Hi, we lose too many hours carrying small parts between the stations of our assembly line. I'd like our automation team to build a mobile manipulator for it: a driving base with a six-axis arm and a parallel gripper. It picks parts off low tables, carries three at a time and sets them down at the next station. We need one, this year. We'll look after it ourselves, so every motor, gear, brake and board, the arm's included, must be something we can swap and reorder singly.

Parts weigh up to 0.9 kg and are up to 50 mm across; some are plates only 1 mm thick. The fingers should be able to squeeze with 58 N. Tables are 100 to 250 mm high, and parts lie up to 400 mm in from the edge. There's no room to shunt at the tables. Keep the base, with sensors and arm foot, within 800 x 500 mm, and the whole robot under 50 kg. It should do 0.9 m/s, run 2 hours on a charge from our 48 V chargers, and cross floor joints with 3 mm steps. There's oil mist, so the arm needs IP54. The tool flange must be ISO 9409-1-50-4-M6, for our other grippers.

People stay out of the lane while it runs, but it must notice a 200 mm high bin on any side. The stop button must halt it within half a metre from full speed, even if the software hangs, and it mustn't drop the part. Try to keep bought parts and outside work under 30,000 euros. We have the toolroom with mills, lathes, saws, a welding bay and desktop printers. Outside we can use sheet metal shops, foundries, printing bureaus, moulders, spring makers, grinders, coaters, a forge and a circuit board house.

---

**What the tables and the lane ask for**

With the gripper pointing down, the fingertips hang 88 + 205 = 293 mm below the wrist. On a 250 mm table the wrist axis is therefore 543 mm up. The arm must hold a part, its gripper and itself at full stretch, beside a base that two people can lift. The base must also move sideways, since it can't shunt.

**Main choices**

| Choice | Taken | Alternative | Why it loses |
|---|---|---|---|
| Drive | four mecanum wheels | two driven wheels and castors | must back off and return to correct a sideways error |
| | | four steered wheels | eight motors instead of four |
| Rear axle | rocks about the centre line | rigid frame | a 3 mm step can unload one wheel, and mecanum steering needs all four |
| Arm | built from single motors, gears and brakes | complete bought arm | its joints can't be reordered piece by piece |
| Joint sizes | large for J1 to J3, small for J4 to J6 | large throughout | 1.3 kg more near the wrist adds about 7 N m at J2 |
| Arm foot | on a plate at waist height | on the deck | 81 mm higher, and its moment would pass through the upper frame |

**Wheels that all stay down**

The wheels are 100 mm across, on a 514 mm wheelbase and a 320 mm track. Each has eight rollers at 45 degrees. Its bearings stand 32 mm apart, the outer one inside the wheel, 7.5 mm from its middle plane, so little overhangs.

The rear pair hangs between two steel bars on a lengthwise pivot. A 3 mm step over 320 mm tilts it 0.54 degrees; it is free to swing 1.5. Two springs of 48 N/mm, each 122.5 mm from the pivot, give 25 N m a degree and steady the body when the arm reaches sideways.

Stretched right out ahead, the arm tips the robot about the front axle with some 50 N m. Without ballast the remaining 30 kg, if centred in the wheelbase, would hold it with 30 × 9.81 × 0.257 = 76 N m. That is why the battery sits behind the middle, and why the rocker's bars and hangers are steel. Even so, J2's peak would add 70 − 42 = 28 N m and tip the robot if the software errs; out to the side, where a roller can touch the floor 16 mm inside the wheel's middle plane, its 70 N m would meet only 43 × 9.81 × 0.144 = 61 N m. So a 4 kg steel plate, 15 mm thick, sits under the floor plate, below the battery and 0.38 m behind the front axle. At the price of a longer stop it makes 76 + 4 × 9.81 × 0.38 = 91 N m against 50 + 28 = 78 ahead, but only 47 × 9.81 × 0.144 = 66 N m against 70 to the side. J2's peak can thus still tip the robot sideways, so its driver board must cap it below 66 N m, yet above the 61 that a loaded start takes. These sums rest on estimated masses, so the arm must still start gently at full stretch, and the weighed wheel loads must confirm them.

**An arm that comes apart**

The links are 280 and 225 mm, with 120 mm more at the wrist. Shoulder height is 410 mm. On the 250 mm table, √(505² − 133²) + 120 = 607 mm from J1, or 539 mm beyond the foot's edge.

Each joint is one core: hollow strain wave reducer with crossed roller bearing, frameless motor, spring-applied brake, two encoder discs and a driver board. Once the leads are unsoldered, output disc, board, motor disc, brake and motor case come off from the tail, in that order. One spare set of each size covers six joints.

| Axis | Needed | Available |
|---|---|---|
| Wheels | (47 kg × 1 m/s² + 19 N rolling) / 4 × 0.05 m = 0.83 N m | 3 N m |
| J1 | about 2 kg m² × 12 rad/s² = 24 N m | 50 N m |
| J2 | about 39 N m to hold 0.9 kg at full reach with the gripper down, 42 N m with it stretched out too; starting at 8 rad/s² adds about 19 N m | 50 N m, 70 at peak, to be capped below 66; reducer 51 on average; brake 0.55 × 120 = 66 |
| J3 | about 19 N m | as J2 |
| J4 | about 6 N m | 8 N m; reducer 14; brake 0.3 × 100 = 30 |
| J5 | about 4 N m | as J4 |
| J6 | below 1 N m | as J4 |
| Finger | 58 N | 0.87 N m × 0.8 / 12 mm = 58 N, with a fifth lost to friction |

The arm figures rest on estimated link masses.

Against mist, a foam ring presses an acetal ring on the next link in each seam. Covers close on foam gaskets.

**Gripping a plate, keeping a part**

Both fingers ride on one size 9 rail, each driven by its own servo through a 24-tooth, module 1 pinion and rack. The pads open to 72 mm, and each slide can run 0.7 mm past the middle, so a 1 mm plate gets the full force. Half the servo's 1.4 N m stall torque would give 58 N only without friction. Its current limit is therefore raised, to 0.87 N m at most, until a gauge between the pads reads 58 N, and no further: 58 N at the pad already tilts the carriage with 58 × 0.10 = 6 N m.

Three holders on the deck have scooped rubber fins, 60 mm wide at the scoop, which yield to a part and stop it sliding.

**Pieces for a single robot**

The cost aim rules out tooling for most pieces. Links are sand cast, then milled only at seats, rims and bosses; from solid, most of each billet would become chips. Covers are printed. Only the 32 identical roller treads get a moulding tool.

| Pieces | Material | Process and what it asks |
|---|---|---|
| Frame | 20 x 20 profile, 6063-T6 | sawn; all but the four long rails tapped at their ends |
| Floor plate, battery stops, finger plate | 6061-T6 | laser, threads and countersinks in a jig |
| Tray, deck, panels, brackets | 5052-H32, mostly 2 mm | laser, few bends |
| Arm plate, bearing blocks | 6061-T6 | milled |
| Foot, tool flange, motor cases | 6061-T6 | turned, then drilled or milled |
| Five arm links | A356 | sand cast, 4 mm walls, 2.5 mm stock at seats |
| Wheel and rotor shafts | C45 | turned, bearing seats ground |
| Rocker bars, hangers, ballast plate | S235 | laser, blackened |
| Arm covers, guards, wheel bodies, gripper shell, fingers | PA12 | powder printed |
| Holders, console, gripper's two rear rings | PETG | filament printed, flat underside |
| Roller cores, treads | C360 brass, TPU | turned; moulded over grooves |
| Fins, finger pads | NBR | laser |
| Wear rings | acetal | laser |

Bought: reducers, motors, brakes, bearings, servos, rail, battery, converters, computer, arm controller, sensors and switchgear.

**Power, cables and the stop**

The 48 V, 12 Ah pack feeds the arm directly, and converters make 24 V and 12 V. The arm's bus runs through 9 mm bores from joint to joint. Camera and gripper cables run outside, with loops at foot, elbow and wrist.

The stop button opens a safety relay. Its wheel contactor at once lays a 2.7 ohm resistor across the wheel bridges: 6.6² × 2.7 = 118 W at 1 m/s, so 118 N, or 2.5 m/s² on 47 kg. This fades with speed, so the path is nearer v²/a = 0.40 m than half that, and 0.42 m if wheel brakes bring the robot to 50 kg. The arm ramps down, and after 0.3 s a second contactor cuts its motor supply and brake line. The fingers stay powered.

Scanners sit in two opposite corners; distance sensors in the other two look along the flanks.

**Assembly and service**

Posts, floor units, wheel drives and the ballast plate go on the floor plate first, then guards, waist frame with arm plate, tray, top frame, panels and deck. The battery slides in from the left, behind a removable cover and stop. Foot and shoulder are joined on the bench, with the first core between them. The other links follow one by one, each screwed to the last output before its own core goes in. The gripper follows on the flange.

**Check against the brief**

| Target | Verdict |
|---|---|
| 0.9 kg | met by calculation: J2 holds with at most 42 of 50 N m and starts at 8 rad/s² with 61, which a cap just below 66 allows; the margin against tipping at full stretch is to be tested with the ballast in and J2's peak capped |
| 50 mm parts, 1 mm plates | met: 72 mm opening, 0.7 mm overtravel; picking up plates that lie flat is to be tested |
| 58 N | not shown yet: 0.87 of the servo's 1.4 N m gives just 58 N if a fifth is lost, which is a guess; should the gauge read less, a stronger servo is needed, and the carriage's permitted moment must be checked against the 6 N m; 33 N continuous, before friction |
| Tables 100 to 250 mm, 400 mm in | met: 539 mm at the worse height |
| Three parts | met: three holders, each with 54 mm between its inner fins |
| No shunting | met: drives sideways |
| 800 x 500 mm | met: about 710 x 453 |
| 50 kg | to be weighed: 47 kg by estimate with the ballast, which leaves 3 kg for wheel brakes |
| 0.9 m/s | met: 190 rpm gives 0.99 |
| 2 h, 48 V | to be tested: 576 Wh allows 288 W on average; we must ask you whether your chargers suit a lithium pack and its 7.5 A charge fuse |
| 3 mm steps | to be tested; the swing suffices |
| IP54 | open: the cable tubes of J1 and J6 end unsealed, in the foot and behind the gripper; both need seals, then the arm is to be tested |
| Tool flange | met: four M6 on a 50 mm circle, 31.5 mm pilot, 6 mm dowel |
| Bin on any side | to be tested; scanners look about 150 mm above the floor |
| Stop in 0.5 m without software, part held | to be tested |
| Single spare parts | partly missed: all can be reordered singly, and boards and brakes swapped; but an arm motor is bonded to its case and shaft, and the reducer is pressed to that shaft, so changing either can also take new turned parts; these joints must be clamped instead, and the room for that in the barrels has to be worked out |
| 30,000 euros, this year | not costed; cast links, printed covers and two joint sizes serve it; prices and delivery times of bought parts and outside work must be gathered before release |

The wheels have no holding brake, so it must park on level floor. On a slope it could roll into someone, so all four wheel motors must get spring-applied brakes; left and right motors nearly touch, so the room has to be worked out.

Trade-offs I accept: the arm's end stops are in software, which must also respect the outside cables' slack. The rear axle is lightly loaded with the arm stretched ahead, so it drives with the arm folded. Low objects pass under the scanners' view.

The model below still lacks the wheel brakes, the clamped arm motors and reducers and the two tube seals, and can't be released until they are drawn in.

design.py (build123d, millimetres) builds the pieces and their assembly, and ends with product, the parts list, where each made piece names the folder of its shop programs. Its other words: bodies: what moves as one, the first standing still; joins: how the copies of a body hold; joints: a tree, each at 0 in the pose drawn; stops: copies that meet at the end of a range; couples: gears, screws, belts and cables; rolls: how it runs on the floor; springs: their two ends; cables: drawn only; order: each copy with the way it comes from, and how far; show: about six seconds of the product at work; along: threaded on before the wire is fixed; yearly: how many are made in a year; spec: the ratings, loads, sizes and flows of such a product; drives: what moves each axis; tools: tool points with their payload. Part 1 of 5:

FILE: design.py
import functools
import math
from bisect import bisect
from collections import defaultdict
from itertools import accumulate
from types import SimpleNamespace

from build123d import *

# A mobile manipulator: mecanum chassis, six-axis arm and parallel gripper. The front is at -x, the left side at -y.

# ================================================================ chassis sizes
LENGTH, WIDTH, DECK_Z, SHEET = 612, 438, 268, 2
FLOOR_Z, FLOOR_T, WAIST_Z = 88, 4, 166
COVER_TOP = WAIST_Z - 0.8  # of the guards and ribbed covers: the seam under the side panels takes up the sawn posts' scatter
FLOOR_TOP, FRAME_X, FRAME_Y = FLOOR_Z + FLOOR_T, LENGTH / 2 - SHEET, WIDTH / 2 - SHEET
BAR, SLOT_DEPTH, CORE_HOLE, END_THREAD = 20, 6, 4.2, 14  # 20 x 20 profile, slot 6
RAIL_X, RAIL_Y = FRAME_X - BAR / 2, FRAME_Y - BAR / 2
WAIST_RAIL_Z, TOP_RAIL_Z = WAIST_Z + 1 + BAR / 2, DECK_Z - SHEET - BAR / 2
POST_X, MID_POST_X, CORNER_POST_X, DECK_RAIL_X, PLATE_SCREW_X, REAR_POST_Y = 221, -78, 274, 190, 236, 115
CROSS_L, STUB_L = 2 * RAIL_Y - BAR, 94
LOWER_POST_L, CORNER_POST_L = WAIST_RAIL_Z - BAR / 2 - FLOOR_TOP, TOP_RAIL_Z - WAIST_RAIL_Z - BAR
RECESS_R, SKIRT_Y = 98, 159
DECK_SCREW_X, TOP_SCREW_X, HEM_SCREW_X, HEM_SCREW_Z = (-254, 0, 254), (-280, 0, 280), (-95, -49), 169.5
REAR_SCREW_Y, FRONT_SCREW_Y = (-180, 0, 180), (-180, -120, 120, 180)
VENT_X, VENT_PITCH, VENT_W, VENT_Z, VENT_STEP, VENT_ANGLE, VENT_SLOT = 116, 49, 38, (191, 243), 12.5, 33, 4
GUARD_X, GUARD_T, GUARD_R, POCKET_X, LEDGE_L, SHELF_Z, GUARD_SCREW_Z = 186, 4, 20, 255, 27, 124, (107, 145)
SCANNER_AT, SCANNER_SCREWS = (303, 190), ((-14, -10), (-14, 10))
FLANK_LOOK, FLANK_OUT, FLANK_ASIDE = 240, 33, 8  # the distance sensor's wide window, from its place on the shelf
COVER_SCREW_Z, COVER_LUG_X, COVER_LUG_Y = 157, (-165, 0, 165), 210
RIB_PITCH, RIB_GROOVE, RIBS, COVER_PLATE, COVER_PLATE_AT, COVER_EYES_AT = 6.5, 3, 11, (45, 47), (117.5, 113), (-160, 124)
NAME_PLATE, NAME_PLATE_AT = (119, 54), (12.5, 129)
TRAY_X, TRAY_SCREW_X, FAN_X, FAN_PITCH = (-50, 200), (-30, 100), 160, 40
HOLDER_X, HOLDER_PITCH, HOLDER_L, HOLDER_W, HOLDER_H, HOLDER_WALL = 55, 113, 105, 68, 28, 2.4
FIN_X, FIN_PITCH, FINS, FIN_T, FIN_TAB_Z, HOLDER_FLOOR, HOLDER_SCREWS = 28, 6.2, 11, 2, (14, 25), 2, ((97.5, -24), (97.5, 24))
PAN_L, PAN_W, PAN_T, PAN_R, LINER_T = 52, 62.6, 1, 130, 1
CONSOLE_X, CONSOLE_W, CONSOLE_L, CONSOLE_H, CONSOLE_SLOPE = 244, 100, 394, 42, 10
CONSOLE_SEAMS, CONSOLE_INSET = (-197, -140, -55, 106, 197), 5.5
CONSOLE_SCREWS = ((-28, 189), (28, 189), (0, 7))
ANTENNA_RODS, ANTENNA_BLADES, ANTENNA_L = ((-15, -162), (15, -162)), ((0, -177),), 174
SOCKETS_AT, SOCKET_HOLE, SOCKET_SCREWS = [(x, y) for x in (-27, 27) for y in (-115, -78)], 24, ((-9.5, 12), (9.5, -12))  # the D-size cut-out
DISPLAY_AT, DISPLAY_SCREWS, RESET_AT, STOP_AT = (-4, 36), ((0, -50), (0, 50)), (-25, 131), (12, 150)
MAIN_SWITCH_AT, CHARGE_AT = (-80, 135), (80, 135)  # on the rear panel

# ================================================================ wheel drive sizes; a drive's z points outward from the wheel's middle
WHEEL_X, WHEEL_Y, WHEEL_R = 257, 160, 50
ROLLERS, ROLLER_R, ROLLER_END_R, ROLLER_L, ROLLER_CORE_D, PIN_D, PIN_L = 8, 10, 7.4, 46, 7, 3, 55
ROLLER_CIRCLE, LUG_END = WHEEL_R - ROLLER_R, 29
CORE_GROOVE_D, CORE_GROOVE_W, CORE_GROOVES = 5.5, 3, [7 * (k - 2.5) for k in range(6)]  # they key the tread to its core
BLOCK_W, BLOCK_LOW, BLOCK_TOP, BLOCK_Z, BLOCK_T, SNOUT_D, SNOUT_END = 56, -22, 34, -48, 21, 40, -4  # the snout reaches into the wheel
BLOCK_MID, INNER_BEARING, OUTER_BEARING, MOTOR_PILOT = BLOCK_Z + BLOCK_T / 2, (17, 30, 7), (20, 32, 7), 5
PILOT_ROOM = 0.15  # between the motor's pilot and the inner bearing, so that the motor always seats on its flange
BLOCK_TOP_SCREW, BLOCK_SIDE_SCREW, MOTOR_PCD, BLOCK_THREAD = 18, 10, 48, 10
BLOCK_Y = WHEEL_Y + BLOCK_MID
SHAFT_END, SHAFT_HEX, HEX_GRIP, HUB_Z, HUB_T, HUB_SPIGOT = 32, 19, 0.04, 36, 4, 2.5
CONE_R, CONE_H = 17, 6  # the wheel's seat at 45 degrees: clamped on it with 4 kN, it is centred and holds 16 N m before the hexagon bears
MOTOR_SHAFT_D, MOTOR_SHAFT_L, KEY_W, KEY_L, KEY_Z, KEY_SUNK, KEYWAY_DEPTH = 10, 26, 3, 16, -32, 1.8, 1.4  # DIN 6885
ROCKER_T, ROCKER_H, HANGER_T, HANGER_W, HANGER_SCREW_Y, ROCKER_SWING = 6, 44, 10, 260, (-90, -30, 30, 90), 1.5
SPRING_D, SPRING_WIRE, SPRING_COILS, SPRING_FREE, SPRING_POCKET = 16.5, 2.5, 3, 22.5, 15  # 48 N/mm each, 25 N m a degree on the rocker
HANGER_X = BLOCK_W / 2 + ROCKER_T + 1.1
BEARING_GRIP = 0.01  # ground seats stand this much over a bearing's bore

# bought units on the floor and the tray: length, width, height, x, y, turn; every socket has 45 or more free before it
BATTERY, BATTERY_PLAY, BATTERY_STOP, STOP_PITCH = (144, 260, 72, 112, 0, 0), 0.5, (60, 12, 6), 44
STRAP_Y, STRAP_T, STRAP_FOOT, FELT_L, FELT_T, FELT_SQUEEZE = 80, 1.5, 18, 80, 4, 0.3
CONTROLLER, CONVERTER_24, RELAY, FUSES = (120, 200, 55, -150, -90, 0), (100, 150, 38, -133, 140, -90), (23, 100, 68, -162, 75, -90), (64, 28, 30, 22, 158, 90)
ARM_CONTACTOR, WHEEL_CONTACTOR = ((56, 45, 50, x, 10, 0) for x in (-52, 8))
CHARGE_FUSE, DIODE, RESISTOR = (30, 20, 16, 100, 162, 0), (30, 24, 14, 138, 160, 0), (50, 28, 16, 183, 158, 0)
COMPUTER, NETWORK, TERMINALS, CONVERTER_12 = (170, 170, 46, 60, -80, 0), (70, 110, 26, 40, 110, 0), (44, 24, 20, -25, 80, 0), (50, 100, 25, 165, 115, 180)
FLOOR_UNITS = {CONTROLLER: "Arm controller", CONVERTER_24: "Converter 24 V", RELAY: "Safety relay", ARM_CONTACTOR: "Contactor", WHEEL_CONTACTOR: "Contactor", FUSES: "Fuse block",
               RESISTOR: "Brake resistor", DIODE: "Charge diode", CHARGE_FUSE: "Charge fuse"}
TRAY_UNITS = {COMPUTER: "Computer", NETWORK: "Network switch", TERMINALS: "Terminal block", CONVERTER_12: "Converter 12 V"}
PORTS = {BATTERY: 2, CONTROLLER: 6, CONVERTER_24: 2, CONVERTER_12: 4, RELAY: 2, ARM_CONTACTOR: 4, WHEEL_CONTACTOR: 4, FUSES: 5, RESISTOR: 1, DIODE: 2, CHARGE_FUSE: 2,
         COMPUTER: 9, NETWORK: 5, TERMINALS: 4}
PLUG_L = 22  # a plug stands this far out of its socket before its cable can bend
BASE_BOARD, BASE_BOARD_AT, BASE_BOARD_HOLES = (90, 150), (-28, -95), (80, 140)
LIGHT_AT, FLOOR_HOLES = (20, 190), [(x, y) for x in (-WHEEL_X, WHEEL_X) for y in (-45, 45)] + [(-42, -179), (-42, 179)]
CLIP_Y, CLIP_D, CLIP_BAND, CLIP_LEGS, CLIP_REACH = -6, 10, 1.2, 2.6, 13  # it holds the outside cables under the front deck rail

# ================================================================ arm sizes
ARM_X, FOOT_Z = -314, WAIST_RAIL_Z + BAR / 2
SHOULDER_H, UPPER_L, FORE_L, WRIST_SIDE, WRIST_L, FLANGE_L = 223, 280, 225, 118, 120, 88
YAW, LIFT, BEND, PITCH, SWING, ROLL = 58.5, 36.2, 68.5, 14, 23, 20.5
J1_SEAT, J2_SEAT, J3_SEAT, WRIST_SEAT = 130, 60, 50, 60  # reducer seats, from each link's origin
J4_SEAT = WRIST_SIDE - WRIST_SEAT
BIG_R, ELBOW_R, WRIST_R, SEAM = 45.5, 42.5, 36, 1.3
CAST_WALL, COVER_WALL, STOCK, COVER_GAP, GASKET_T, SPOT = 4, 2.4, 2.5, 1.4, 2, 1.5
SEAT_RING, SEAT_THREAD, SOCKET_PLATE, CABLE_HOLE = 12, 8, 6, 20
BRACE_X, BRACE_Y, BRACE_TOP = (46, 108, 170, 232), 43, 119  # the ribs that zigzag through the upper arm
FOOT_R, FOOT_T, FOOT_BOLT_R, FOOT_PORT_Z, SPIGOT_D, SPIGOT_H, FOOT_DOWEL = 68, 10, 57, 26, 100, 3, 6
UPPER_FORM = SimpleNamespace(length=UPPER_L, r=(BIG_R, ELBOW_R), seams=(J2_SEAT, J3_SEAT), waist=1.5, wide=116, rim=121, crown=152, keel=84, n=2.6, way=1)
FORE_FORM = SimpleNamespace(length=FORE_L, r=(ELBOW_R, WRIST_R), seams=(J3_SEAT, J4_SEAT), waist=2.5, wide=0, rim=-16, crown=-37, keel=34, n=2.4, way=-1)

# Joint cores: z = 0 is the reducer's seat, +z its output.
FLANGE_T, BRAKE_T, TAIL_D, TAIL_BEARING, TUBE_D, TUBE_WALL, TUBE_FLANGE_D = 7, 10, 17, (17, 26, 5), 12, 1.5, 28
TUBE_END, LEAD_ANGLE, LEAD_D, LEAD_ENTRY_D, INPUT_GRIP, BRAKE_FLATS = 6.9, 30, 4, 4.8, 0.04, 15.5
TAIL_FLATS = BRAKE_FLATS - 0.2  # the brake's disc is centred on the round and slides freely on the flats
JOINT_BOARD_D, JOINT_BOARD_BORE, JOINT_BOARD_PCD, STANDOFF_L, BOARD_T = 53, 14, 44, 7, 1.6
DISC_D, DISC_T, DISC_HUB, DISC_GAP, SENSOR_R = 30, 4, 3.5, 1.3, 11.24  # an encoder disc on each side of the board, 0.4 over its sensor; their 1.3 mm poles don't reach through to the other one
BUS_PLUGS, PLUG_AT, BUS_TIE_AT, BUS_TIE_R, BUS_TIE_SPAN = {"tube": 162, "link": 282}, (4, 20.2), 55, 20.5, 6.4  # on the board, in degrees from the motor's leads
MOTOR_PADS, PAD_PITCH, BRAKE_PADS = 23.3, 4.6, (19, 9.5)  # the leads are soldered in from behind, so none passes the board's rim
LARGE = SimpleNamespace(name="Large", size=17, flange=78, pcd=72, screws=8, body=64, depth=28.5, out_z=20, out_d=54, out_pcd=42, out_m=4, bore=19, hub=24,
                        stator=50, stack=14, gap_d=35, rotor_bore=26, tie_pcd=57, tie=55, ring_d=84, ratio=120, gear=51, rated=50, peak=70, motor=0.54, kt=0.12, brake=0.55, grams=(640, 200, 46, 112, 49, 130, 14))
SMALL = SimpleNamespace(name="Small", size=14, flange=66, pcd=60, screws=6, body=54, depth=26, out_z=19, out_d=46, out_pcd=39, out_m=3, bore=14, hub=18,
                        stator=40, stack=8, gap_d=25.5, rotor_bore=17, tie_pcd=47, tie=50, ring_d=71, ratio=100, gear=14, rated=8, peak=23, motor=0.12, kt=0.15, brake=0.3, grams=(430, 140, 27, 52, 22, 85, 12))
for s in (LARGE, SMALL):
    s.rear, s.case_d = -s.depth, s.body - 0.4
    s.stack_z = s.rear - 10.5 - s.stack  # the stator's shoulder
    s.case_z = s.stack_z - 12.5
    s.brake_z = s.case_z - BRAKE_T
    s.board_z = s.brake_z - STANDOFF_L
    s.tube_l = s.out_z - s.board_z + TUBE_END - 1
    s.board_at = Pos(0, 0, s.board_z) * Rot(0, 0, LEAD_ANGLE) * Rot(180, 0, 0)

# ================================================================ gripper sizes; z = 0 is the tool flange, x the fingers' travel, y toward the hood
GRIP_R, GRIP_WALL, GRIP_BACK, RING_Z, BODY_Z, HOOD_Z, NOSE_Z, WING_Z, LIP_Z, TIP_Z = 80, 3, -44, -39.5, -29.5, -24, 66, 117, 138, 205
SPLIT_Y, BULKHEAD_T, HOOD_TOP, RING_SCREW_R = 10, 6, 83, 73
HOOD_SCREWS, HOOD_SEAT, SIDE_SCREW_Z = [(x, z) for x in (-72, 72) for z in (-15, 48)], 19, 58
GRIP_POST, DRIVE_POST, WEB_T, PLATE_Z, PLATE_T = (44, 40), (52, 28), 8, 82, 4  # the nose is screwed into the first, the finger plate into the second
PLATE_TOP = PLATE_Z + PLATE_T
OPEN_X, OVERTRAVEL = 36, 0.7  # each pad from the middle, and how far its slide goes on past it, so that a thin part is gripped with the full force
STROKE, CARRIAGE_X, CARRIAGE_SCREWS, RAIL_L, RAIL_SCREW_X = OPEN_X + OVERTRAVEL, 52, (10, 15), 136, range(-50, 51, 20)
MODULE, PINION_TEETH, RACK_Y, PINION_X, PINION_Z, PINION_T, PINION_PCD = 1, 24, 18.5, 14, 88, 12, 12
PINION_Y, RACK_BACK, PEG, PEG_Y = RACK_Y + MODULE * PINION_TEETH / 2, 12, (8, 4), 14.5
SERVO_SCREWS = [(x, y) for x in (-28, -16) for y in (-7.5, 7.5)]
FINGER_Z, FINGER_W, FINGER_ROOT, PAD_T, PAD_L, FINGER_SCREW_Z = 152, 36, 18, 1.5, 25, 141
GRIP_BOARD, GRIP_BOARD_AT, GRIP_BOARD_HOLES = (56, 32), (0, -50), 48
CAMERA_Y, CAMERA_Z, BRACKET_SCREWS, NOSE_SLOPE = -89, 96, ((-10, 56), (10, 56)), 43
ISO_PCD, ISO_PILOT, ISO_FACE = 50, 31.5, 63  # ISO 9409-1-50-4-M6

PITCHES = {2: 0.4, 2.5: 0.45, 3: 0.5, 4: 0.7, 5: 0.8, 6: 1, 8: 1.25}
CLEAR = {2.5: 2.9, 3: 3.4, 4: 4.5, 5: 5.5, 6: 6.6, 8: 9}
SINK = 2.24  # a countersunk head's diameter over its thread's
PILOT, STIFF_PILOT = 2.2, 2.5  # for 2.9 thread-forming screws, in nylon and in PETG
UP, DOWN = (Align.CENTER, Align.CENTER, Align.MIN), (Align.CENTER, Align.CENTER, Align.MAX)
FLIP, CUT = Rot(180, 0, 0), Mode.SUBTRACT


# ================================================================ features
def frame(origin, z, x=None):
    return Plane(origin=origin, x_dir=x, z_dir=z).location


def ring(pcd, count, z=0, start=0):
    return [Rot(0, 0, start + 360 * k / count) * Pos(pcd / 2, 0, z) for k in range(count)]


def spots(points, z=0):
    return [Pos(x, y, z) for x, y in points]


def corners(dx, dy, x=0, y=0):
    return [(x + i * dx / 2, y + j * dy / 2) for i in (-1, 1) for j in (-1, 1)]


def holes(places, d, depth):
    """Round holes, each down from its place."""
    with Locations(*places):
        Cylinder(d / 2, depth, align=DOWN, mode=CUT)


def tapped(places, m, depth):
    """Blind threads, drilled three pitches deeper."""
    holes(places, m, depth)
    holes(places, m - PITCHES[m], depth + 3 * PITCHES[m])


def bosses(places, d, height):
    with Locations(*places):
        Cylinder(d / 2, height, align=UP)


def slab(x0, x1, y0, y1, z0, z1, mode=Mode.ADD):
    with Locations(((x0 + x1) / 2, (y0 + y1) / 2, (z0 + z1) / 2)):
        Box(abs(x1 - x0), abs(y1 - y0), abs(z1 - z0), mode=mode)


def outline(points, plane=Plane.XY):
    """A face through points; a third number is the radius of the arc that arrives there, positive if it turns left."""
    edges = []
    for a, b in zip(points, points[1:] + points[:1]):
        p, q = Vector(*a[:2]), Vector(*b[:2])
        if len(b) > 2:
            sag = math.copysign(abs(b[2]) - math.sqrt(b[2] ** 2 - (q - p).length ** 2 / 4), b[2])
            edges.append(Edge.make_three_point_arc(p, (p + q) / 2 + (q - p).normalized().cross(Vector(0, 0, 1)) * sag, q))
        else:
            edges.append(Edge.make_line(p, q))
    return plane * Face(Wire(edges))


def half_section(points):
    """The section (r, z) of a round piece."""
    return outline(points, Plane.XZ)


def spun(points):
    return Solid.revolve(half_section(points), 360, Axis.Z)


def rod(r, z0, z1, x=0, y=0):
    return Solid.make_cylinder(r, abs(z1 - z0), Plane((x, y, min(z0, z1))))


def oval(plane, low, mid, high, half, n=(2, 2)):
    """A closed section from low to high along the plane's x, widest at mid; n: 2 is an ellipse, 3 is full."""
    edges = []
    for reach, power, way in ((high - mid, n[1], 1), (low - mid, n[0], -1)):
        turns = [k * math.pi / 200 for k in range(201)]
        fine = [Vector(mid + reach * abs(math.sin(t)) ** (2 / power), way * half * math.copysign(abs(math.cos(t)) ** (2 / power), math.cos(t))) for t in turns]
        run = [0, *accumulate((b - a).length for a, b in zip(fine, fine[1:]))]
        marks = [(bisect(run, s := run[-1] * k / 12) - 1, s) for k in range(1, 12)]
        points = [Vector(mid, way * half), *(fine[i] + (fine[i + 1] - fine[i]) * ((s - run[i]) / (run[i + 1] - run[i])) for i, s in marks), Vector(mid, -way * half)]
        ways = [Vector(way * side * run[-1] / 12, 0) for side in (1, -1)]
        edges.append(Edge.make_spline(points, ways, parameters=list(range(13)), scale=False))
    return plane * Wire(edges)


# ================================================================ standard parts
def make_sunk_screw(m, length):
    head = SINK * m / 2
    with BuildPart() as screw:
        revolve(half_section([(0, -length), (0.39 * m, -length), (m / 2, 0.12 * m - length), (m / 2, m / 2 - head), (head, 0), (0, 0)]), Axis.Z)
        with BuildSketch():
            RegularPolygon(0.36 * m, 6)
        extrude(amount=-0.45 * m, mode=CUT)
    return screw.part


def make_screw(standard, m, length):
    if standard == "ISO10642":
        return make_sunk_screw(m, length)
    head_d, head_h = {"ISO4762": {2.5: (4.5, 2.5), 3: (5.5, 3), 4: (7, 4), 5: (8.5, 5), 6: (10, 6), 8: (13, 8)},
                      "ISO7380": {2.5: (4.7, 1.4), 3: (5.7, 1.65), 4: (7.6, 2.2), 5: (9.5, 2.75), 6: (10.5, 3.3)}, "TAPPING": {2.9: (5.6, 2.2)}}[standard][m]
    crown = [(head_d / 2, head_h), (0, head_h)] if standard == "ISO4762" else [(head_d / 2, 0.15 * head_h), (0.42 * m, head_h, 0.6 * head_d), (0, head_h)]
    with BuildPart() as screw:
        revolve(half_section([(0, -length), (0.39 * m, -length), (m / 2, 0.12 * m - length), (m / 2, 0), (head_d / 2, 0), *crown]), Axis.Z)
        with BuildSketch(Plane.XY.offset(head_h)):
            RegularPolygon(0.36 * m, 6)
        extrude(amount=-0.55 * head_h, mode=CUT)
    return screw.part


def make_sleeve(bore, d, length):
    """Rings, pins and washers, standing on z = 0."""
    with BuildPart() as sleeve:
        Cylinder(d / 2, length, align=UP)
        if bore:
            Cylinder(bore / 2, length, align=UP, mode=CUT)
    return sleeve.part


def make_bearing_ring(size, inner):
    bore, d, width = size
    middle = bore + 0.325 * (d - bore)
    return make_sleeve(bore, middle, width) if inner else make_sleeve(middle + 0.1, d, width)


def make_sunk(bore, d, length):
    """Inserts and set screws, hanging from z = 0."""
    with BuildPart() as sunk:
        Cylinder(d / 2, length, align=DOWN)
        holes([Pos()], bore or d / 2, length if bore else 0.4 * length)
    return sunk.part


def make_standoff():
    with BuildPart() as post:
        with BuildSketch():
            RegularPolygon(2.5, 6, major_radius=False)
        extrude(amount=STANDOFF_L)
        Cylinder(1.5, 4, align=DOWN)
        holes([Pos(0, 0, STANDOFF_L)], 3, 5.5)
    return post.part


def make_nut(m, flats, height):
    with BuildPart() as nut:
        with BuildSketch():
            RegularPolygon(flats / 2, 6, major_radius=False)
            Circle(m / 2, mode=CUT)
        extrude(amount=height)
    return nut.part


def make_cable_clip():
    """A P-clip on z = 0; the cables run along y above x = 0."""
    r, bend, end = (CLIP_D + CLIP_BAND) / 2, 1 + CLIP_BAND / 2, CLIP_REACH + 5  # to the middle of the band
    middle, upper = r + CLIP_BAND / 2, CLIP_LEGS - CLIP_BAND / 2
    fall = math.degrees(math.asin((middle - upper - bend) / (r + bend)))
    heel = (r + bend) * math.cos(math.radians(fall))
    with BuildPart() as clip:
        with BuildLine(Plane.XZ) as path:
            Line((end, CLIP_BAND / 2), (0, CLIP_BAND / 2))
            CenterArc((0, middle), r, -90, -270 - fall)
            CenterArc((heel, upper + bend), bend, 180 - fall, 90 + fall)
            Line((heel, upper), (end, upper))
        with BuildSketch(Plane((end, 0, CLIP_BAND / 2), (0, 1, 0), (-1, 0, 0))):
            Rectangle(10, CLIP_BAND)
        sweep(path=path.line)
        holes([Pos(CLIP_REACH, 0, CLIP_LEGS)], 4.4, CLIP_LEGS)
        fillet(clip.edges().filter_by(Axis.Z).group_by(Axis.X)[-1], 4)
    return clip.part


def make_slot_nut():
    """z = 0 is the profile's face, x runs along the slot. Its sprung ball bears on the slot's floor, so it stays where it is pushed, in an upright slot too."""
    with BuildPart() as nut:
        half = [(2.8, -0.2), (2.8, -1.8), (4.9, -1.8), (4.9, -3.2), (2.9, -5.2)]
        extrude(outline(half + [(-y, z) for y, z in half[::-1]], Plane.YZ.offset(-5)), amount=13.5, dir=(1, 0, 0))
        with Locations((6, 0, 1.5 - SLOT_DEPTH)):
            Sphere(1.5)
        holes([Pos()], 4, 6)
    return nut.part


# ================================================================ frame
def profile_points():
    side = [(9, -10), (10, -9), (10, -3.1), (8.2, -3.1), (8.2, -5.5), (6.8, -5.5), (10 - SLOT_DEPTH, -2.7), (10 - SLOT_DEPTH, 2.7), (6.8, 5.5), (8.2, 5.5), (8.2, 3.1), (10, 3.1)]
    return [(c * u - s * v, s * u + c * v) for c, s in ((1, 0), (0, 1), (-1, 0), (0, -1)) for u, v in side]


# Length, and where frame screws cross it: (x, the face that their heads sink into). All but the long rails are tapped at their ends.
PROFILES = {
    "Top rail": (2 * FRAME_X, [(k * x, (0, -1, 0)) for x in (RAIL_X, DECK_RAIL_X) for k in (-1, 1)] + [(k * CORNER_POST_X, (0, 0, 1)) for k in (-1, 1)]),
    "Waist rail": (2 * FRAME_X, [(k * x, (0, -1, 0)) for x in (RAIL_X, PLATE_SCREW_X) for k in (-1, 1)] + [(x, (0, 0, 1)) for x in (-POST_X, MID_POST_X, POST_X)]
                   + [(k * CORNER_POST_X, (0, 0, -1)) for k in (-1, 1)]),
    "Rear rail": (CROSS_L, [(k * REAR_POST_Y, (0, 0, 1)) for k in (-1, 1)]),
    "Cross rail": (CROSS_L, []), "Front stub": (STUB_L, []), "Lower post": (LOWER_POST_L, []), "Corner post": (CORNER_POST_L, [])}
LONG_RAILS, HEAD_SEAT_D, HEM_THREAD = ("Top rail", "Waist rail"), 9, 6
HEM_HOLES = [frame((k * x, -BAR / 2, HEM_SCREW_Z - WAIST_RAIL_Z), (0, -1, 0)) for x in HEM_SCREW_X for k in (-1, 1)]  # in the waist rail's corner, for either side's panel


def make_profile(name):
    length, crossings = PROFILES[name]
    with BuildPart() as bar:
        extrude(outline(profile_points(), Plane.YZ), amount=length / 2, both=True)
        holes([frame((length / 2, 0, 0), (1, 0, 0))], CORE_HOLE, length)
        for x, way in crossings:
            place = frame(Vector(x, 0, 0) + Vector(way) * BAR / 2, way)
            holes([place], HEAD_SEAT_D, SLOT_DEPTH)
            holes([place], CLEAR[5], BAR)
        if name == "Waist rail":
            holes(HEM_HOLES, 2.5, HEM_THREAD)
        if name not in LONG_RAILS:
            holes([frame((k * length / 2, 0, 0), (k, 0, 0)) for k in (-1, 1)], 5, END_THREAD)
    return bar.part


def unit_at(unit, z=0):
    return Pos(*unit[3:5], z) * Rot(0, 0, unit[5])


def unit_feet(unit, placed=True):
    length, width = unit[:2]
    feet = [tuple((unit_at(unit) * Pos(*p)).position)[:2] if placed else p for p in corners(length - 12, width - 12)]
    return feet if length > 80 else [feet[0], feet[3]]


LOWER_POSTS = [(k * x, -k * RAIL_Y) for k in (1, -1) for x in (-POST_X, MID_POST_X, POST_X)]
AXLE_POSTS = [(x, k * y) for x, y in ((-WHEEL_X, BLOCK_Y), (RAIL_X, REAR_POST_Y)) for k in (-1, 1)]  # they lead the wheels' loads past the floor plate, into the arm plate and the rear rail
STRAP_SPAN = BATTERY[0] + 2 * STRAP_T + STRAP_FOOT + 3
FLOOR_THREADS = {4: corners(STRAP_SPAN, 2 * STRAP_Y, BATTERY[3]), 3: corners(*BASE_BOARD_HOLES, *BASE_BOARD_AT)}
BUSH_D = 12
CABLE_BUSH = [(5, -FLOOR_T - 1.5), (8, -FLOOR_T - 1.5), (8, -FLOOR_T), (BUSH_D / 2, -FLOOR_T), (BUSH_D / 2, 0), (8, 0), (8, 1.5), (5, 1.5)]
STOP_Y = (BATTERY[1] + BATTERY_STOP[1]) / 2 + BATTERY_PLAY
STOP_SCREWS = corners(STOP_PITCH, 2 * STOP_Y, BATTERY[3])
BLOCK_SCREWS = corners(2 * BLOCK_TOP_SCREW, 2 * BLOCK_Y, -WHEEL_X)
HANGER_SCREWS = [(WHEEL_X + k * (HANGER_X + HANGER_T / 2), y) for k in (-1, 1) for y in HANGER_SCREW_Y]
COVER_LUGS = [(k * x, -k * COVER_LUG_Y) for k in (1, -1) for x in COVER_LUG_X]
BALLAST, BALLAST_X, BALLAST_PITCH = (135, 250, 15), 122.5, (100, 200)  # 4 kg under the battery, so that the second joint's peak can't tip the robot
BALLAST_SCREWS = corners(*BALLAST_PITCH, BALLAST_X)


def make_floor_plate():
    quarter = [(FRAME_X, 0), (FRAME_X, 134), (217, 134), (217, 195), (232, 195), (232, FRAME_Y), (0, FRAME_Y), (0, 0)]
    with BuildPart() as plate:
        with BuildSketch() as sketch:
            add(outline(quarter))
            mirror(about=Plane.XZ)
            mirror(about=Plane.YZ)
            fillet(sketch.vertices(), 3)
        extrude(amount=FLOOR_T)
        holes(spots(LOWER_POSTS + AXLE_POSTS + BLOCK_SCREWS + HANGER_SCREWS, FLOOR_T), CLEAR[5], FLOOR_T)
        holes(spots(STOP_SCREWS + [p for unit in FLOOR_UNITS for p in unit_feet(unit)], FLOOR_T), CLEAR[4], FLOOR_T)
        holes(spots(COVER_LUGS, FLOOR_T), CLEAR[3], FLOOR_T)
        holes(spots(FLOOR_HOLES, FLOOR_T), BUSH_D, FLOOR_T)  # motor and light leads
        with Locations(*spots(BALLAST_SCREWS, FLOOR_T)):  # flush, since the battery slides over them
            CounterSinkHole(CLEAR[4] / 2, SINK * 4 / 2, counter_sink_angle=90)
        for m, points in FLOOR_THREADS.items():
            holes(spots(points, FLOOR_T), m, FLOOR_T)
    return plate.part


def make_ballast_plate():
    with BuildPart() as plate:
        with BuildSketch():
            RectangleRounded(*BALLAST[:2], 5)
        extrude(amount=BALLAST[2])
        holes(spots(corners(*BALLAST_PITCH), BALLAST[2]), 4, BALLAST[2])
    return plate.part


ARM_PLATE_BACK, ARM_PLATE_POCKET, ARM_PLATE_BORE = -PLATE_SCREW_X + 10 - ARM_X, (46, 96, 8, 13), 70  # pocket: length, width, corner radius, depth
ARM_PLATE_FRONT = -FRAME_X - ARM_X
ARM_PLATE_POCKETS = [((ARM_PLATE_FRONT + ARM_PLATE_BACK) / 2 + 3, k * 126) for k in (-1, 1)]
ARM_PLATE_ENDS = [frame((-x - ARM_X, k * CROSS_L / 2, -BAR / 2), (0, k, 0)) for x in (RAIL_X, PLATE_SCREW_X) for k in (-1, 1)]
ARM_PLATE_FACES = [frame((ARM_PLATE_FRONT, y, -BAR / 2), (-1, 0, 0)) for y in FRONT_SCREW_Y]
ARM_PLATE_POSTS = spots([(x - ARM_X, y) for x, y in AXLE_POSTS[:2]], -ARM_PLATE_POCKET[3])
SPIGOT_SEAT, FOOT_DOWEL_AT, FOOT_DOWEL_HOLE = (SPIGOT_D + 0.02, SPIGOT_H + 0.5), Pos(FOOT_BOLT_R, 0, 0), FOOT_DOWEL + 1


def make_arm_plate():
    """The origin is the middle of the arm's foot."""
    with BuildPart() as plate:
        with BuildSketch() as sketch:
            Circle(FOOT_R)
            with Locations((ARM_PLATE_FRONT, 0)):
                Rectangle(ARM_PLATE_BACK - ARM_PLATE_FRONT, CROSS_L, align=(Align.MIN, Align.CENTER))
            fillet([v for v in sketch.vertices() if 1 < abs(v.Y) < FOOT_R], 10)
        extrude(amount=-BAR)
        with BuildSketch():
            with Locations(*ARM_PLATE_POCKETS):
                RectangleRounded(*ARM_PLATE_POCKET[:3])
        extrude(amount=-ARM_PLATE_POCKET[3], mode=CUT)
        holes([Pos()], ARM_PLATE_BORE, BAR)
        holes([Pos()], *SPIGOT_SEAT)
        holes([FOOT_DOWEL_AT], FOOT_DOWEL, BAR)
        holes(ARM_PLATE_POSTS, CLEAR[5], BAR)
        tapped(ring(2 * FOOT_BOLT_R, 4, 0, 45), 8, BAR - 5)
        tapped(ARM_PLATE_ENDS, 5, 12)
        tapped(ARM_PLATE_FACES, 4, 5)
    return plate.part


TRAY_SCREWS = [(x, k * RAIL_Y) for x in TRAY_SCREW_X for k in (-1, 1)]
FAN_FEET = corners(36, 2 * RAIL_Y, FAN_X)


def make_tray():
    with BuildPart() as tray:
        with BuildSketch():
            with Locations((sum(TRAY_X) / 2, 0)):
                RectangleRounded(TRAY_X[1] - TRAY_X[0], 2 * FRAME_Y - 2, 4)
            with Locations((165, 0), (115, 110)):
                SlotOverall(100, 30, rotation=90, mode=CUT)  # cable ways
        extrude(amount=SHEET)
        holes(spots(TRAY_SCREWS + FAN_FEET + [p for unit in TRAY_UNITS for p in unit_feet(unit)], SHEET), CLEAR[4], SHEET)
    return tray.part


FAN_BRACKET, FAN_Z = (54, 22, 56), 31  # width, foot, height


def fan_grille(d=44, pitch=7, slot=5):
    """Slots in a circle, too narrow for a finger."""
    with BuildSketch(mode=Mode.PRIVATE) as grille:
        for y in (pitch * (k - 2.5) for k in range(6)):
            with Locations((0, y)):
                SlotOverall(round(math.sqrt(d ** 2 - 4 * y ** 2)), slot)
    return grille.sketch


def make_fan_bracket():
    """The foot's screws stand on y = 0; the upright is inboard, at +y."""
    width, foot, height = FAN_BRACKET
    back = foot - 8
    with BuildPart() as bracket:
        extrude(outline([(-8, 0), (back - 2 * SHEET, 0), (back, 2 * SHEET, 2 * SHEET), (back, height), (back - SHEET, height), (back - SHEET, 2 * SHEET),
                         (back - 2 * SHEET, SHEET, -SHEET), (-8, SHEET)], Plane.YZ), amount=width / 2, both=True)
        holes(spots([(x - FAN_X, 0) for x, y in FAN_FEET if y > 0], SHEET), CLEAR[4], SHEET)
        face = frame((0, back, FAN_Z), (0, 1, 0), (1, 0, 0))
        extrude(face * fan_grille(), amount=-SHEET, mode=CUT)
        holes([face * p for p in spots(corners(FAN_PITCH, FAN_PITCH))], CLEAR[3], SHEET)
    return bracket.part


STRAP_W, STRAP_SIDE, STRAP_TOP = 25, BATTERY[0] / 2 + BATTERY_PLAY, BATTERY[2] + FELT_T - FELT_SQUEEZE
STOP_HOLES = spots([(k * STOP_PITCH / 2, 0) for k in (-1, 1)], BATTERY_STOP[2])


def make_battery_stop():
    """One at each end; with the left one and the ribbed cover off, the battery is drawn out by its handle, from under its straps."""
    with BuildPart() as stop:
        with BuildSketch():
            RectangleRounded(*BATTERY_STOP[:2], 3)
        extrude(amount=BATTERY_STOP[2])
        holes(STOP_HOLES, 4, BATTERY_STOP[2])
    return stop.part


def make_strap_felt():
    with BuildPart() as felt:
        Box(FELT_L, STRAP_W, FELT_T, align=DOWN)
    return felt.part


def make_battery_strap():
    t, side, top = STRAP_T, STRAP_SIDE, STRAP_TOP
    half = [(side - t, top), (side, top - t, -t), (side, 2 * t), (side + 2 * t, 0, 2 * t), (side + 2 * t + STRAP_FOOT, 0), (side + 2 * t + STRAP_FOOT, t),
            (side + 2 * t, t), (side + t, 2 * t, -t), (side + t, top - t), (side - t, top + t, 2 * t), (0, top + t), (0, top)]
    with BuildPart() as strap:
        extrude(outline(half, Plane.XZ), amount=STRAP_W / 2, both=True)
        mirror(about=Plane.YZ)
        holes(spots([(k * STRAP_SPAN / 2, 0) for k in (-1, 1)], t), CLEAR[4], t)
    return strap.part


# ================================================================ panels; an upright panel lies flat here, its y being the height above the floor
HOLDER_PLACES = [Pos(HOLDER_X, j * HOLDER_PITCH, 0) * Rot(0, 0, a) for j in (-1, 0, 1) for a in (0, 180)]
DECK_SCREWS = [(x, k * RAIL_Y) for x in DECK_SCREW_X for k in (-1, 1)]
CONSOLE_FEET = [(CONSOLE_X + x, k * y) for x, y in CONSOLE_SCREWS for k in (-1, 1)]


def make_deck():
    with BuildPart() as deck:
        with BuildSketch():
            RectangleRounded(LENGTH, WIDTH, 1.5)
            with Locations((ARM_X, 0)):
                Circle(RECESS_R, mode=CUT)
            with Locations((CONSOLE_X, -97), (CONSOLE_X, 97)):
                RectangleRounded(72, 160, 8, mode=CUT)  # under the console
        extrude(amount=SHEET)
        holes(spots(DECK_SCREWS, SHEET), CLEAR[4], SHEET)
        holes([h * p for h in HOLDER_PLACES for p in spots(HOLDER_SCREWS, SHEET)] + spots(CONSOLE_FEET, SHEET), CLEAR[3], SHEET)
    return deck.part


SIDE_SCREWS = [(x, TOP_RAIL_Z) for x in TOP_SCREW_X] + [(x, WAIST_RAIL_Z) for x in DECK_SCREW_X]


def make_side_panel():
    rise, (low, high) = math.tan(math.radians(VENT_ANGLE)), VENT_Z
    with BuildPart() as panel:
        with BuildSketch():
            with Locations((0, WAIST_Z)):
                Rectangle(LENGTH, DECK_Z - SHEET - WAIST_Z, align=(Align.CENTER, Align.MIN))
            for group in range(3):
                for k in range(-1, 4):
                    z = low + k * VENT_STEP
                    start, end = max(0, (low - z) / rise), min(VENT_W, (high - z) / rise)
                    with Locations((VENT_X + group * VENT_PITCH + (start + end) / 2, z + rise * (start + end) / 2)):
                        SlotCenterToCenter((end - start) * math.hypot(1, rise), VENT_SLOT, rotation=VENT_ANGLE, mode=CUT)
        extrude(amount=SHEET)
        holes(spots(SIDE_SCREWS, SHEET), CLEAR[4], SHEET)
        holes(spots([(x, HEM_SCREW_Z) for x in HEM_SCREW_X], SHEET), CLEAR[2.5], SHEET)
    return panel.part


def end_outline(notch):
    top = DECK_Z - SHEET
    half = [(SKIRT_Y, FLOOR_Z), (SKIRT_Y, WAIST_Z), (FRAME_Y, WAIST_Z), (FRAME_Y, top)] + [(RECESS_R, top), (RECESS_R, WAIST_Z)] * notch
    return outline(half + [(-y, z) for y, z in half[::-1]])


def make_front_panel():
    with BuildPart() as panel:
        extrude(end_outline(True), amount=SHEET)
        holes(spots([(y, z) for y in FRONT_SCREW_Y for z in (WAIST_RAIL_Z, TOP_RAIL_Z)], SHEET), CLEAR[4], SHEET)
    return panel.part


def make_rear_panel():
    with BuildPart() as panel:
        extrude(end_outline(False), amount=SHEET)
        holes(spots([(y, z) for y in REAR_SCREW_Y for z in (WAIST_RAIL_Z, TOP_RAIL_Z)], SHEET), CLEAR[4], SHEET)
        holes(spots([MAIN_SWITCH_AT], SHEET), 22.3, SHEET)
        holes(spots([CHARGE_AT], SHEET), 16.2, SHEET)
    return panel.part


def make_guard(hand=1):
    """The rear left corner, about the chassis' middle; hand -1 is its mirror image."""
    x1, y1, y0, r, t = FRAME_X + GUARD_T, -FRAME_Y - GUARD_T, -SKIRT_Y - 1, GUARD_R, GUARD_T
    with BuildPart() as guard:
        slab(GUARD_X + 0.3, POCKET_X, y1, -FRAME_Y, FLOOR_Z, COVER_TOP)
        extrude(outline([(POCKET_X, y1), (x1 - r, y1), (x1, y1 + r, r), (x1, y0), (x1 - t, y0), (x1 - t, y1 + r), (x1 - r, y1 + t, t - r), (POCKET_X, y1 + t)],
                        Plane.XY.offset(FLOOR_Z)), amount=SHELF_Z - FLOOR_Z)
        extrude(outline([(POCKET_X - 16, y1), (x1 - r, y1), (x1, y1 + r, r), (x1, y0), (POCKET_X - 16, y0)], Plane.XY.offset(SHELF_Z - t)), amount=t)  # the scanner's shelf
        slab(POCKET_X - 16, POCKET_X - 13, -FRAME_Y, y0, SHELF_Z, COVER_TOP)
        if hand > 0:  # the top edge runs on over the distance sensor
            top = COVER_TOP
            extrude(outline([(POCKET_X, top - 7), (POCKET_X + LEDGE_L, top - 2), (POCKET_X + LEDGE_L, top), (POCKET_X, top)], Plane.XZ.offset(FRAME_Y)), amount=t, dir=(0, -1, 0))
        holes([frame((POST_X, y1, z), (0, -1, 0)) for z in GUARD_SCREW_Z], CLEAR[4], t)
        holes(spots([(SCANNER_AT[0] + x, y - SCANNER_AT[1]) for x, y in SCANNER_SCREWS], SHELF_Z), CLEAR[3], t)
        holes([Pos(POCKET_X + 10, -SCANNER_AT[1], SHELF_Z)], 8, t)  # drain
        if hand < 0:
            mirror(about=Plane.YZ, mode=Mode.REPLACE)
    return guard.part


def make_ribbed_cover():
    """The left one, about the chassis' middle."""
    face, top = -FRAME_Y - GUARD_T, COVER_TOP
    with BuildPart() as cover:
        slab(-GUARD_X, GUARD_X, face, -FRAME_Y, FLOOR_Z, top)
        with BuildSketch(Plane.XZ.offset(-face)):
            with Locations((0, (FLOOR_Z + WAIST_Z) / 2)):
                with GridLocations(0, RIB_PITCH, 1, RIBS):
                    Rectangle(2 * GUARD_X - 8, RIB_GROOVE)
            with Locations(NAME_PLATE_AT):
                Rectangle(*NAME_PLATE, mode=CUT)
            with Locations(COVER_PLATE_AT):
                Rectangle(*COVER_PLATE, mode=CUT)
            with Locations(COVER_EYES_AT):
                Rectangle(10, 22, mode=CUT)
            with Locations((MID_POST_X, COVER_SCREW_Z)):
                Rectangle(12, 13, mode=CUT)
            with Locations((-68, 127)):
                Rectangle(2, 76, mode=CUT)
        extrude(amount=-2, mode=CUT)
        with BuildSketch(Plane.XZ.offset(-face)):  # two raised plates, one with a finger slot
            with Locations(NAME_PLATE_AT):
                Rectangle(*NAME_PLATE)
            with Locations(COVER_PLATE_AT):
                Rectangle(*COVER_PLATE)
                with Locations((12.5, -4)):
                    SlotOverall(28, 7, rotation=90, mode=CUT)
        extrude(amount=1.5)
        holes([frame((COVER_EYES_AT[0], face, COVER_EYES_AT[1] + z), (0, -1, 0)) for z in (-5, 5)], 5, 2)
        for x in COVER_LUG_X:  # buttresses that stand on the floor plate
            extrude(outline([(-FRAME_Y, FLOOR_TOP), (19 - FRAME_Y, FLOOR_TOP), (19 - FRAME_Y, FLOOR_TOP + 12), (5 - FRAME_Y, top), (-FRAME_Y, top)], Plane.YZ.offset(x)), amount=4.5, both=True)
        for x0, x1 in ((-GUARD_X, MID_POST_X - BAR / 2 - 1), (MID_POST_X + BAR / 2 + 1, GUARD_X)):  # the top edge's flange
            slab(x0, x1, -FRAME_Y, 8 - FRAME_Y, top - 3, top)
        holes([Pos(x, -COVER_LUG_Y, FLOOR_TOP) * FLIP for x in COVER_LUG_X], PILOT, 11)
        holes([frame((MID_POST_X, face, COVER_SCREW_Z), (0, -1, 0))], CLEAR[4], GUARD_T)
    return cover.part


FIN_PLACES = [frame((FIN_X + k * FIN_PITCH - FIN_T / 2, 0, 0), (1, 0, 0), (0, 1, 0)) for k in range(FINS)]
FIN_REACH = (HOLDER_W - HOLDER_WALL) / 2  # to the floor of a groove


def make_holder_half():
    """x runs from the seam in the holder's middle. The fins stand in grooves, and their tabs catch in the slots."""
    half, wall, bank = HOLDER_W / 2, HOLDER_WALL, FIN_X - 3.5
    with BuildPart() as holder:
        side = [(0.1, 0), (HOLDER_L, 0), (HOLDER_L, HOLDER_H), (bank + 2, HOLDER_H), (bank, HOLDER_H - 2, 2), (bank, 11), (bank - 4, 7, -4), (0.1, 7)]
        extrude(outline(side, Plane.XZ), amount=half, both=True)
        slab(0, HOLDER_L - wall, wall - half, half - wall, HOLDER_FLOOR, HOLDER_H, CUT)
        for x in (p.position.X for p in FIN_PLACES):
            slab(x - 0.1, x + FIN_T + 0.1, -FIN_REACH, FIN_REACH, HOLDER_FLOOR, HOLDER_H, CUT)
            slab(x - 0.1, x + FIN_T + 0.1, -half, half, *FIN_TAB_Z, CUT)
        bosses(spots(HOLDER_SCREWS), 8, 11)
        holes([p * FLIP for p in spots(HOLDER_SCREWS)], STIFF_PILOT, 9)
    return holder.part


def make_holder_fin():
    """Soft, so that it yields to a part and keeps it from sliding; its y is the height above the deck."""
    edge, (low, high), top = FIN_REACH - 0.1, FIN_TAB_Z, HOLDER_H - 1
    half = [(edge, HOLDER_FLOOR), (edge, low + 0.5), (edge + 0.8, low + 3), (edge + 0.8, high - 0.2), (edge, high - 0.2), (edge, top), (edge - 2.7, top)]
    with BuildPart() as fin:
        extrude(outline(half + [(2.7 - edge, top, -42)] + [(-x, y) for x, y in half[-2::-1]]), amount=FIN_T)
    return fin.part


PAN_ANGLE = math.degrees(math.asin((PAN_W / 2 - 0.3) / PAN_R))
PAN_AXIS = frame((0, 0, PAN_T + PAN_R), (1, 0, 0), (0, 0, -1))


def make_holder_pan():
    """Dished from rim to rim; the first fins close its ends."""
    with BuildPart() as pan:
        Box(PAN_L, PAN_W, 5, align=UP)
        with Locations(PAN_AXIS * Rot(0, 0, 180)):
            Cylinder(PAN_R, PAN_L, mode=CUT)
    return pan.part


def make_pan_liner():
    with BuildPart() as liner:
        with BuildSketch(Plane(PAN_AXIS * Rot(0, 0, -PAN_ANGLE) * Pos(PAN_R, 0, 0) * Rot(90, 0, 0))):
            Rectangle(LINER_T, PAN_L, align=(Align.MAX, Align.CENTER))
        revolve(axis=Axis(PAN_AXIS), revolution_arc=2 * PAN_ANGLE)
    return liner.part


CONSOLE_TOP = Pos(0, 0, CONSOLE_H) * Rot(0, CONSOLE_SLOPE, 0)
CONSOLE_PLATE_W = 101


def console_screws(k):
    y0, y1 = CONSOLE_SEAMS[k:k + 2]
    return corners(CONSOLE_PLATE_W - 2 * CONSOLE_INSET, y1 - y0 - 2 * CONSOLE_INSET, 0, (y0 + y1) / 2)

def make_console_half(side):
    """Two prints that butt in the middle, since the bed is too short for one."""
    half, end = CONSOLE_W / 2, side * CONSOLE_L / 2
    screws = [CONSOLE_TOP * p for k in range(4) for p in spots(console_screws(k)) if p.position.Y * side > 0]
    feet = [(x, side * y) for x, y in CONSOLE_SCREWS]
    with BuildPart() as console:
        slab(-half, half, side * 0.05, end, 0, CONSOLE_H + 12)
        fillet(console.edges().filter_by(Axis.Z).group_by(Axis.Y)[-(side > 0)], 3)
        slab(3 - half, half - 3, 0, end - 3 * side, 0, CONSOLE_H + 12, CUT)
        slab(-half, half, side * 0.05, side * 3, 0, 12)
        for p in screws:
            slab(math.copysign(half - 1, p.position.X), p.position.X - math.copysign(4.3, p.position.X), p.position.Y - 4.5, p.position.Y + 4.5, 0, CONSOLE_H + 12)
        bosses(spots(feet), 11, 12)
        split(bisect_by=Plane(CONSOLE_TOP), keep=Keep.BOTTOM)
        holes(screws, STIFF_PILOT, 9)
        holes([p * FLIP for p in spots(feet)], STIFF_PILOT, 9)
    return console.part


def make_console_plate(k):
    """From left to right: antennas, sockets, display, stop button."""
    y0, y1 = CONSOLE_SEAMS[k:k + 2]
    with BuildPart() as plate:
        with BuildSketch():
            with Locations((0, (y0 + y1) / 2)):
                RectangleRounded(CONSOLE_PLATE_W, y1 - y0 - 0.6, 1.5)
            if k == 2:
                with Locations(DISPLAY_AT):
                    RectangleRounded(36, 84, 1.5, mode=CUT)
        extrude(amount=SHEET)
        holes(spots(console_screws(k), SHEET), CLEAR[3], SHEET)
        if k == 0:
            holes(spots(ANTENNA_RODS + ANTENNA_BLADES, SHEET), 6.5, SHEET)
        if k == 1:
            holes(spots(SOCKETS_AT, SHEET), SOCKET_HOLE, SHEET)
            holes([a * b for a in spots(SOCKETS_AT, SHEET) for b in spots(SOCKET_SCREWS)], CLEAR[3], SHEET)
        if k == 2:
            holes([Pos(*DISPLAY_AT) * p for p in spots(DISPLAY_SCREWS, SHEET)], CLEAR[3], SHEET)
        if k == 3:
            holes(spots([STOP_AT], SHEET), 22.3, SHEET)
            holes(spots([RESET_AT], SHEET), 12.2, SHEET)
    return plate.part


# ================================================================ wheel drives
BLOCK_TOP_HOLES = [frame((k * BLOCK_TOP_SCREW, BLOCK_TOP, BLOCK_MID), (0, 1, 0)) for k in (-1, 1)]
BLOCK_SIDE_HOLES = [frame((k * BLOCK_W / 2, j * BLOCK_SIDE_SCREW, BLOCK_MID), (k, 0, 0)) for k in (-1, 1) for j in (-1, 1)]
BLOCK_SEAT, SNOUT_SEAT, BLOCK_LIP_D, BLOCK_COUNTERBORE = MOTOR_PILOT + PILOT_ROOM + INNER_BEARING[2], OUTER_BEARING[2] + 2 * PILOT_ROOM, 27, 6
INNER_Z, OUTER_Z, BLOCK_POCKET, POCKET_D = BLOCK_Z + MOTOR_PILOT + PILOT_ROOM, SNOUT_END - OUTER_BEARING[2], frame((0, BLOCK_TOP, BLOCK_MID), (0, 1, 0), (1, 0, 0)), SPRING_D + 0.5


def make_bearing_block():
    """The inner bearing is held between the lip and the motor's pilot; the outer one floats, 32 further out, near the wheel's middle.
    The pocket on top takes a rocker spring at the rear and a post's screw head at the front"""
    with BuildPart() as block:
        slab(-BLOCK_W / 2, BLOCK_W / 2, BLOCK_LOW, BLOCK_TOP, BLOCK_Z, BLOCK_Z + BLOCK_T)
        bosses([Pos(0, 0, BLOCK_Z)], SNOUT_D, SNOUT_END - BLOCK_Z)
        holes([Pos(0, 0, SNOUT_END)], BLOCK_LIP_D, SNOUT_END - BLOCK_Z)
        holes([Pos(0, 0, SNOUT_END)], OUTER_BEARING[1], SNOUT_SEAT)
        holes([Pos(0, 0, BLOCK_Z) * FLIP], INNER_BEARING[1], BLOCK_SEAT)
        holes(ring(MOTOR_PCD, 4, BLOCK_Z + BLOCK_T, 45), CLEAR[3], BLOCK_T)
        holes(ring(MOTOR_PCD, 4, BLOCK_Z + BLOCK_T, 45), 6, BLOCK_COUNTERBORE)
        holes([BLOCK_POCKET], POCKET_D, SPRING_POCKET)
        tapped(BLOCK_TOP_HOLES, 5, BLOCK_THREAD)
        tapped(BLOCK_SIDE_HOLES, 4, BLOCK_THREAD)
    return block.part


SHIM_T = FLOOR_Z - WHEEL_R - BLOCK_TOP
SPRING_L = SPRING_POCKET + SHIM_T


def make_block_shim():
    with BuildPart() as shim:
        with BuildSketch():
            RectangleRounded(BLOCK_W, BLOCK_T, 2)
        extrude(amount=SHIM_T)
        holes(spots([(k * BLOCK_TOP_SCREW, 0) for k in (-1, 1)], SHIM_T), CLEAR[5], SHIM_T)
        holes([Pos(0, 0, SHIM_T)], 10, SHIM_T)
    return shim.part


ROCKER_SCREWS = corners(2 * BLOCK_Y, 2 * BLOCK_SIDE_SCREW)


def make_rocker_bar():
    with BuildPart() as bar:
        with BuildSketch():
            RectangleRounded(2 * BLOCK_Y + BLOCK_T, ROCKER_H, 4)
        extrude(amount=ROCKER_T)
        with Locations(*spots(ROCKER_SCREWS, ROCKER_T)):
            CounterSinkHole(CLEAR[4] / 2, SINK * 4 / 2, counter_sink_angle=90)
        holes([Pos(0, 0, ROCKER_T)], 6, ROCKER_T)
    return bar.part


HANGER_LOW, HANGER_TOP, HANGER_BORE = -16, FLOOR_Z - WHEEL_R, 10
HANGER_HOLES = [frame((y, HANGER_TOP, HANGER_T / 2), (0, 1, 0)) for y in HANGER_SCREW_Y]


def make_rocker_hanger():
    """A cross beam under the floor plate that carries the rocker's pivot. It is steel, like the bars, so that the rear axle outweighs the arm"""
    with BuildPart() as hanger:
        with BuildSketch():
            with Locations((0, HANGER_LOW)):
                RectangleRounded(HANGER_W, HANGER_TOP - HANGER_LOW, 4, align=(Align.CENTER, Align.MIN))
            with Locations(*[(k * REAR_POST_Y, HANGER_TOP) for k in (-1, 1)]):
                RectangleRounded(12, 14, 3, mode=CUT)  # for the heads of the posts' screws
        extrude(amount=HANGER_T)
        holes([Pos(0, 0, HANGER_T)], HANGER_BORE, HANGER_T)
        tapped(HANGER_HOLES, 5, 10)
    return hanger.part


def make_rocker_bush():
    """As pressed into its H7 seat; the flange stands on z = 0."""
    with BuildPart() as bush:
        revolve(half_section([(4, -8.5), (4.54, -8.5), (5, -7.7), (5, 0), (7.5, 0), (7.5, 1), (4.3, 1), (4, 0.7)]), Axis.Z)
        fillet(bush.edges().filter_by(GeomType.CIRCLE).group_by(Axis.Z)[-1].sort_by(SortBy.RADIUS)[-1], 0.2)
    return bush.part


def make_shoulder_screw():  # ISO 7379
    with BuildPart() as screw:
        revolve(half_section([(0, -11), (3, -11), (3, 0), (3.99, 0), (3.99, 12), (6.5, 12), (6.5, 17.5), (0, 17.5)]), Axis.Z)
        with BuildSketch(Plane.XY.offset(17.5)):
            RegularPolygon(2, 6, major_radius=False)
        extrude(amount=-3.3, mode=CUT)
    return screw.part


SHAFT_START, SOCKET_D, SHAFT_SOCKET, SHAFT_THREAD = INNER_Z - 3, MOTOR_SHAFT_D + 0.02, 27, 14
INNER_R, OUTER_R = ((bearing[0] + BEARING_GRIP) / 2 for bearing in (INNER_BEARING, OUTER_BEARING))
WHEEL_SHAFT = [(SOCKET_D / 2, SHAFT_START), (8, SHAFT_START), (INNER_R, SHAFT_START + 0.5), (INNER_R, INNER_Z + INNER_BEARING[2]), (9.7, INNER_Z + INNER_BEARING[2]), (9.7, OUTER_Z - 0.8),
               (OUTER_R, OUTER_Z), (OUTER_R, SNOUT_END), (11.5, SNOUT_END), (11.5, -2.5), (CONE_R + 0.5, -2.5), (CONE_R + 0.5, -0.5), (CONE_R - CONE_H, CONE_H),
               (CONE_R - CONE_H, SHAFT_END - 0.5), (10.5, SHAFT_END), (0, SHAFT_END), (0, SHAFT_START + SHAFT_SOCKET), (SOCKET_D / 2, SHAFT_START + SHAFT_SOCKET)]
GROOVE_D, GROOVE_W, CIRCLIP_T = 16.2, 1.1, 1  # DIN 471 17 x 1
KEYWAY_TO, KEYWAY_END, RUN_OUT_D = MOTOR_SHAFT_D / 2 + KEYWAY_DEPTH, BLOCK_Z + MOTOR_SHAFT_L, 4
RUN_OUT = frame((10, 0, KEYWAY_END), (1, 0, 0))  # a cross hole where the keyway's chips fall out


def make_wheel_shaft():
    """The motor drives it by a key, and it drives the wheel by a cone and a hexagon"""
    with BuildPart() as shaft:
        revolve(half_section(WHEEL_SHAFT), Axis.Z)
        with BuildSketch(Plane.XY.offset(CONE_H)):
            Circle(CONE_R)
            RegularPolygon(SHAFT_HEX / 2, 6, major_radius=False, mode=CUT)
        extrude(amount=SHAFT_END, mode=CUT)
        with BuildSketch(Plane.XY.offset(INNER_Z)):
            Circle(INNER_R + 1)
            Circle(GROOVE_D / 2, mode=CUT)
        extrude(amount=-GROOVE_W, mode=CUT)
        slab(0, KEYWAY_TO, -KEY_W / 2, KEY_W / 2, SHAFT_START, KEYWAY_END, CUT)
        holes([RUN_OUT], RUN_OUT_D, 10)
        tapped([Pos(0, 0, SHAFT_END)], 6, SHAFT_THREAD)
    return shaft.part


def make_circlip():
    inner, width, lug, gap, wide = GROOVE_D / 2, 2.3, 3.8, 3.3, 3.4
    with BuildPart() as clip:
        with BuildSketch() as flat:
            with Locations((0, 0.2 * width)):
                Circle(inner + 0.8 * width)
            with Locations(*[(k * (gap + wide) / 2, -0.6 * inner) for k in (-1, 1)]):
                Rectangle(wide, inner + lug, align=(Align.CENTER, Align.MAX))
            Circle(inner + lug, mode=Mode.INTERSECT)
            Circle(inner, mode=CUT)
            Rectangle(gap, inner + 2 * lug, align=(Align.CENTER, Align.MAX), mode=CUT)
            fillet(flat.vertices(), 0.3)
        extrude(amount=CIRCLIP_T)
        holes(spots([(k * (gap + wide) / 2, -9.6) for k in (-1, 1)], CIRCLIP_T), 1.7, CIRCLIP_T)
    return clip.part


def make_key():
    with BuildPart() as key:
        with BuildSketch():
            SlotOverall(KEY_L, KEY_W)
        extrude(amount=KEY_W)
        chamfer(key.faces().filter_by(Plane.XY).edges(), 0.2)
    return key.part
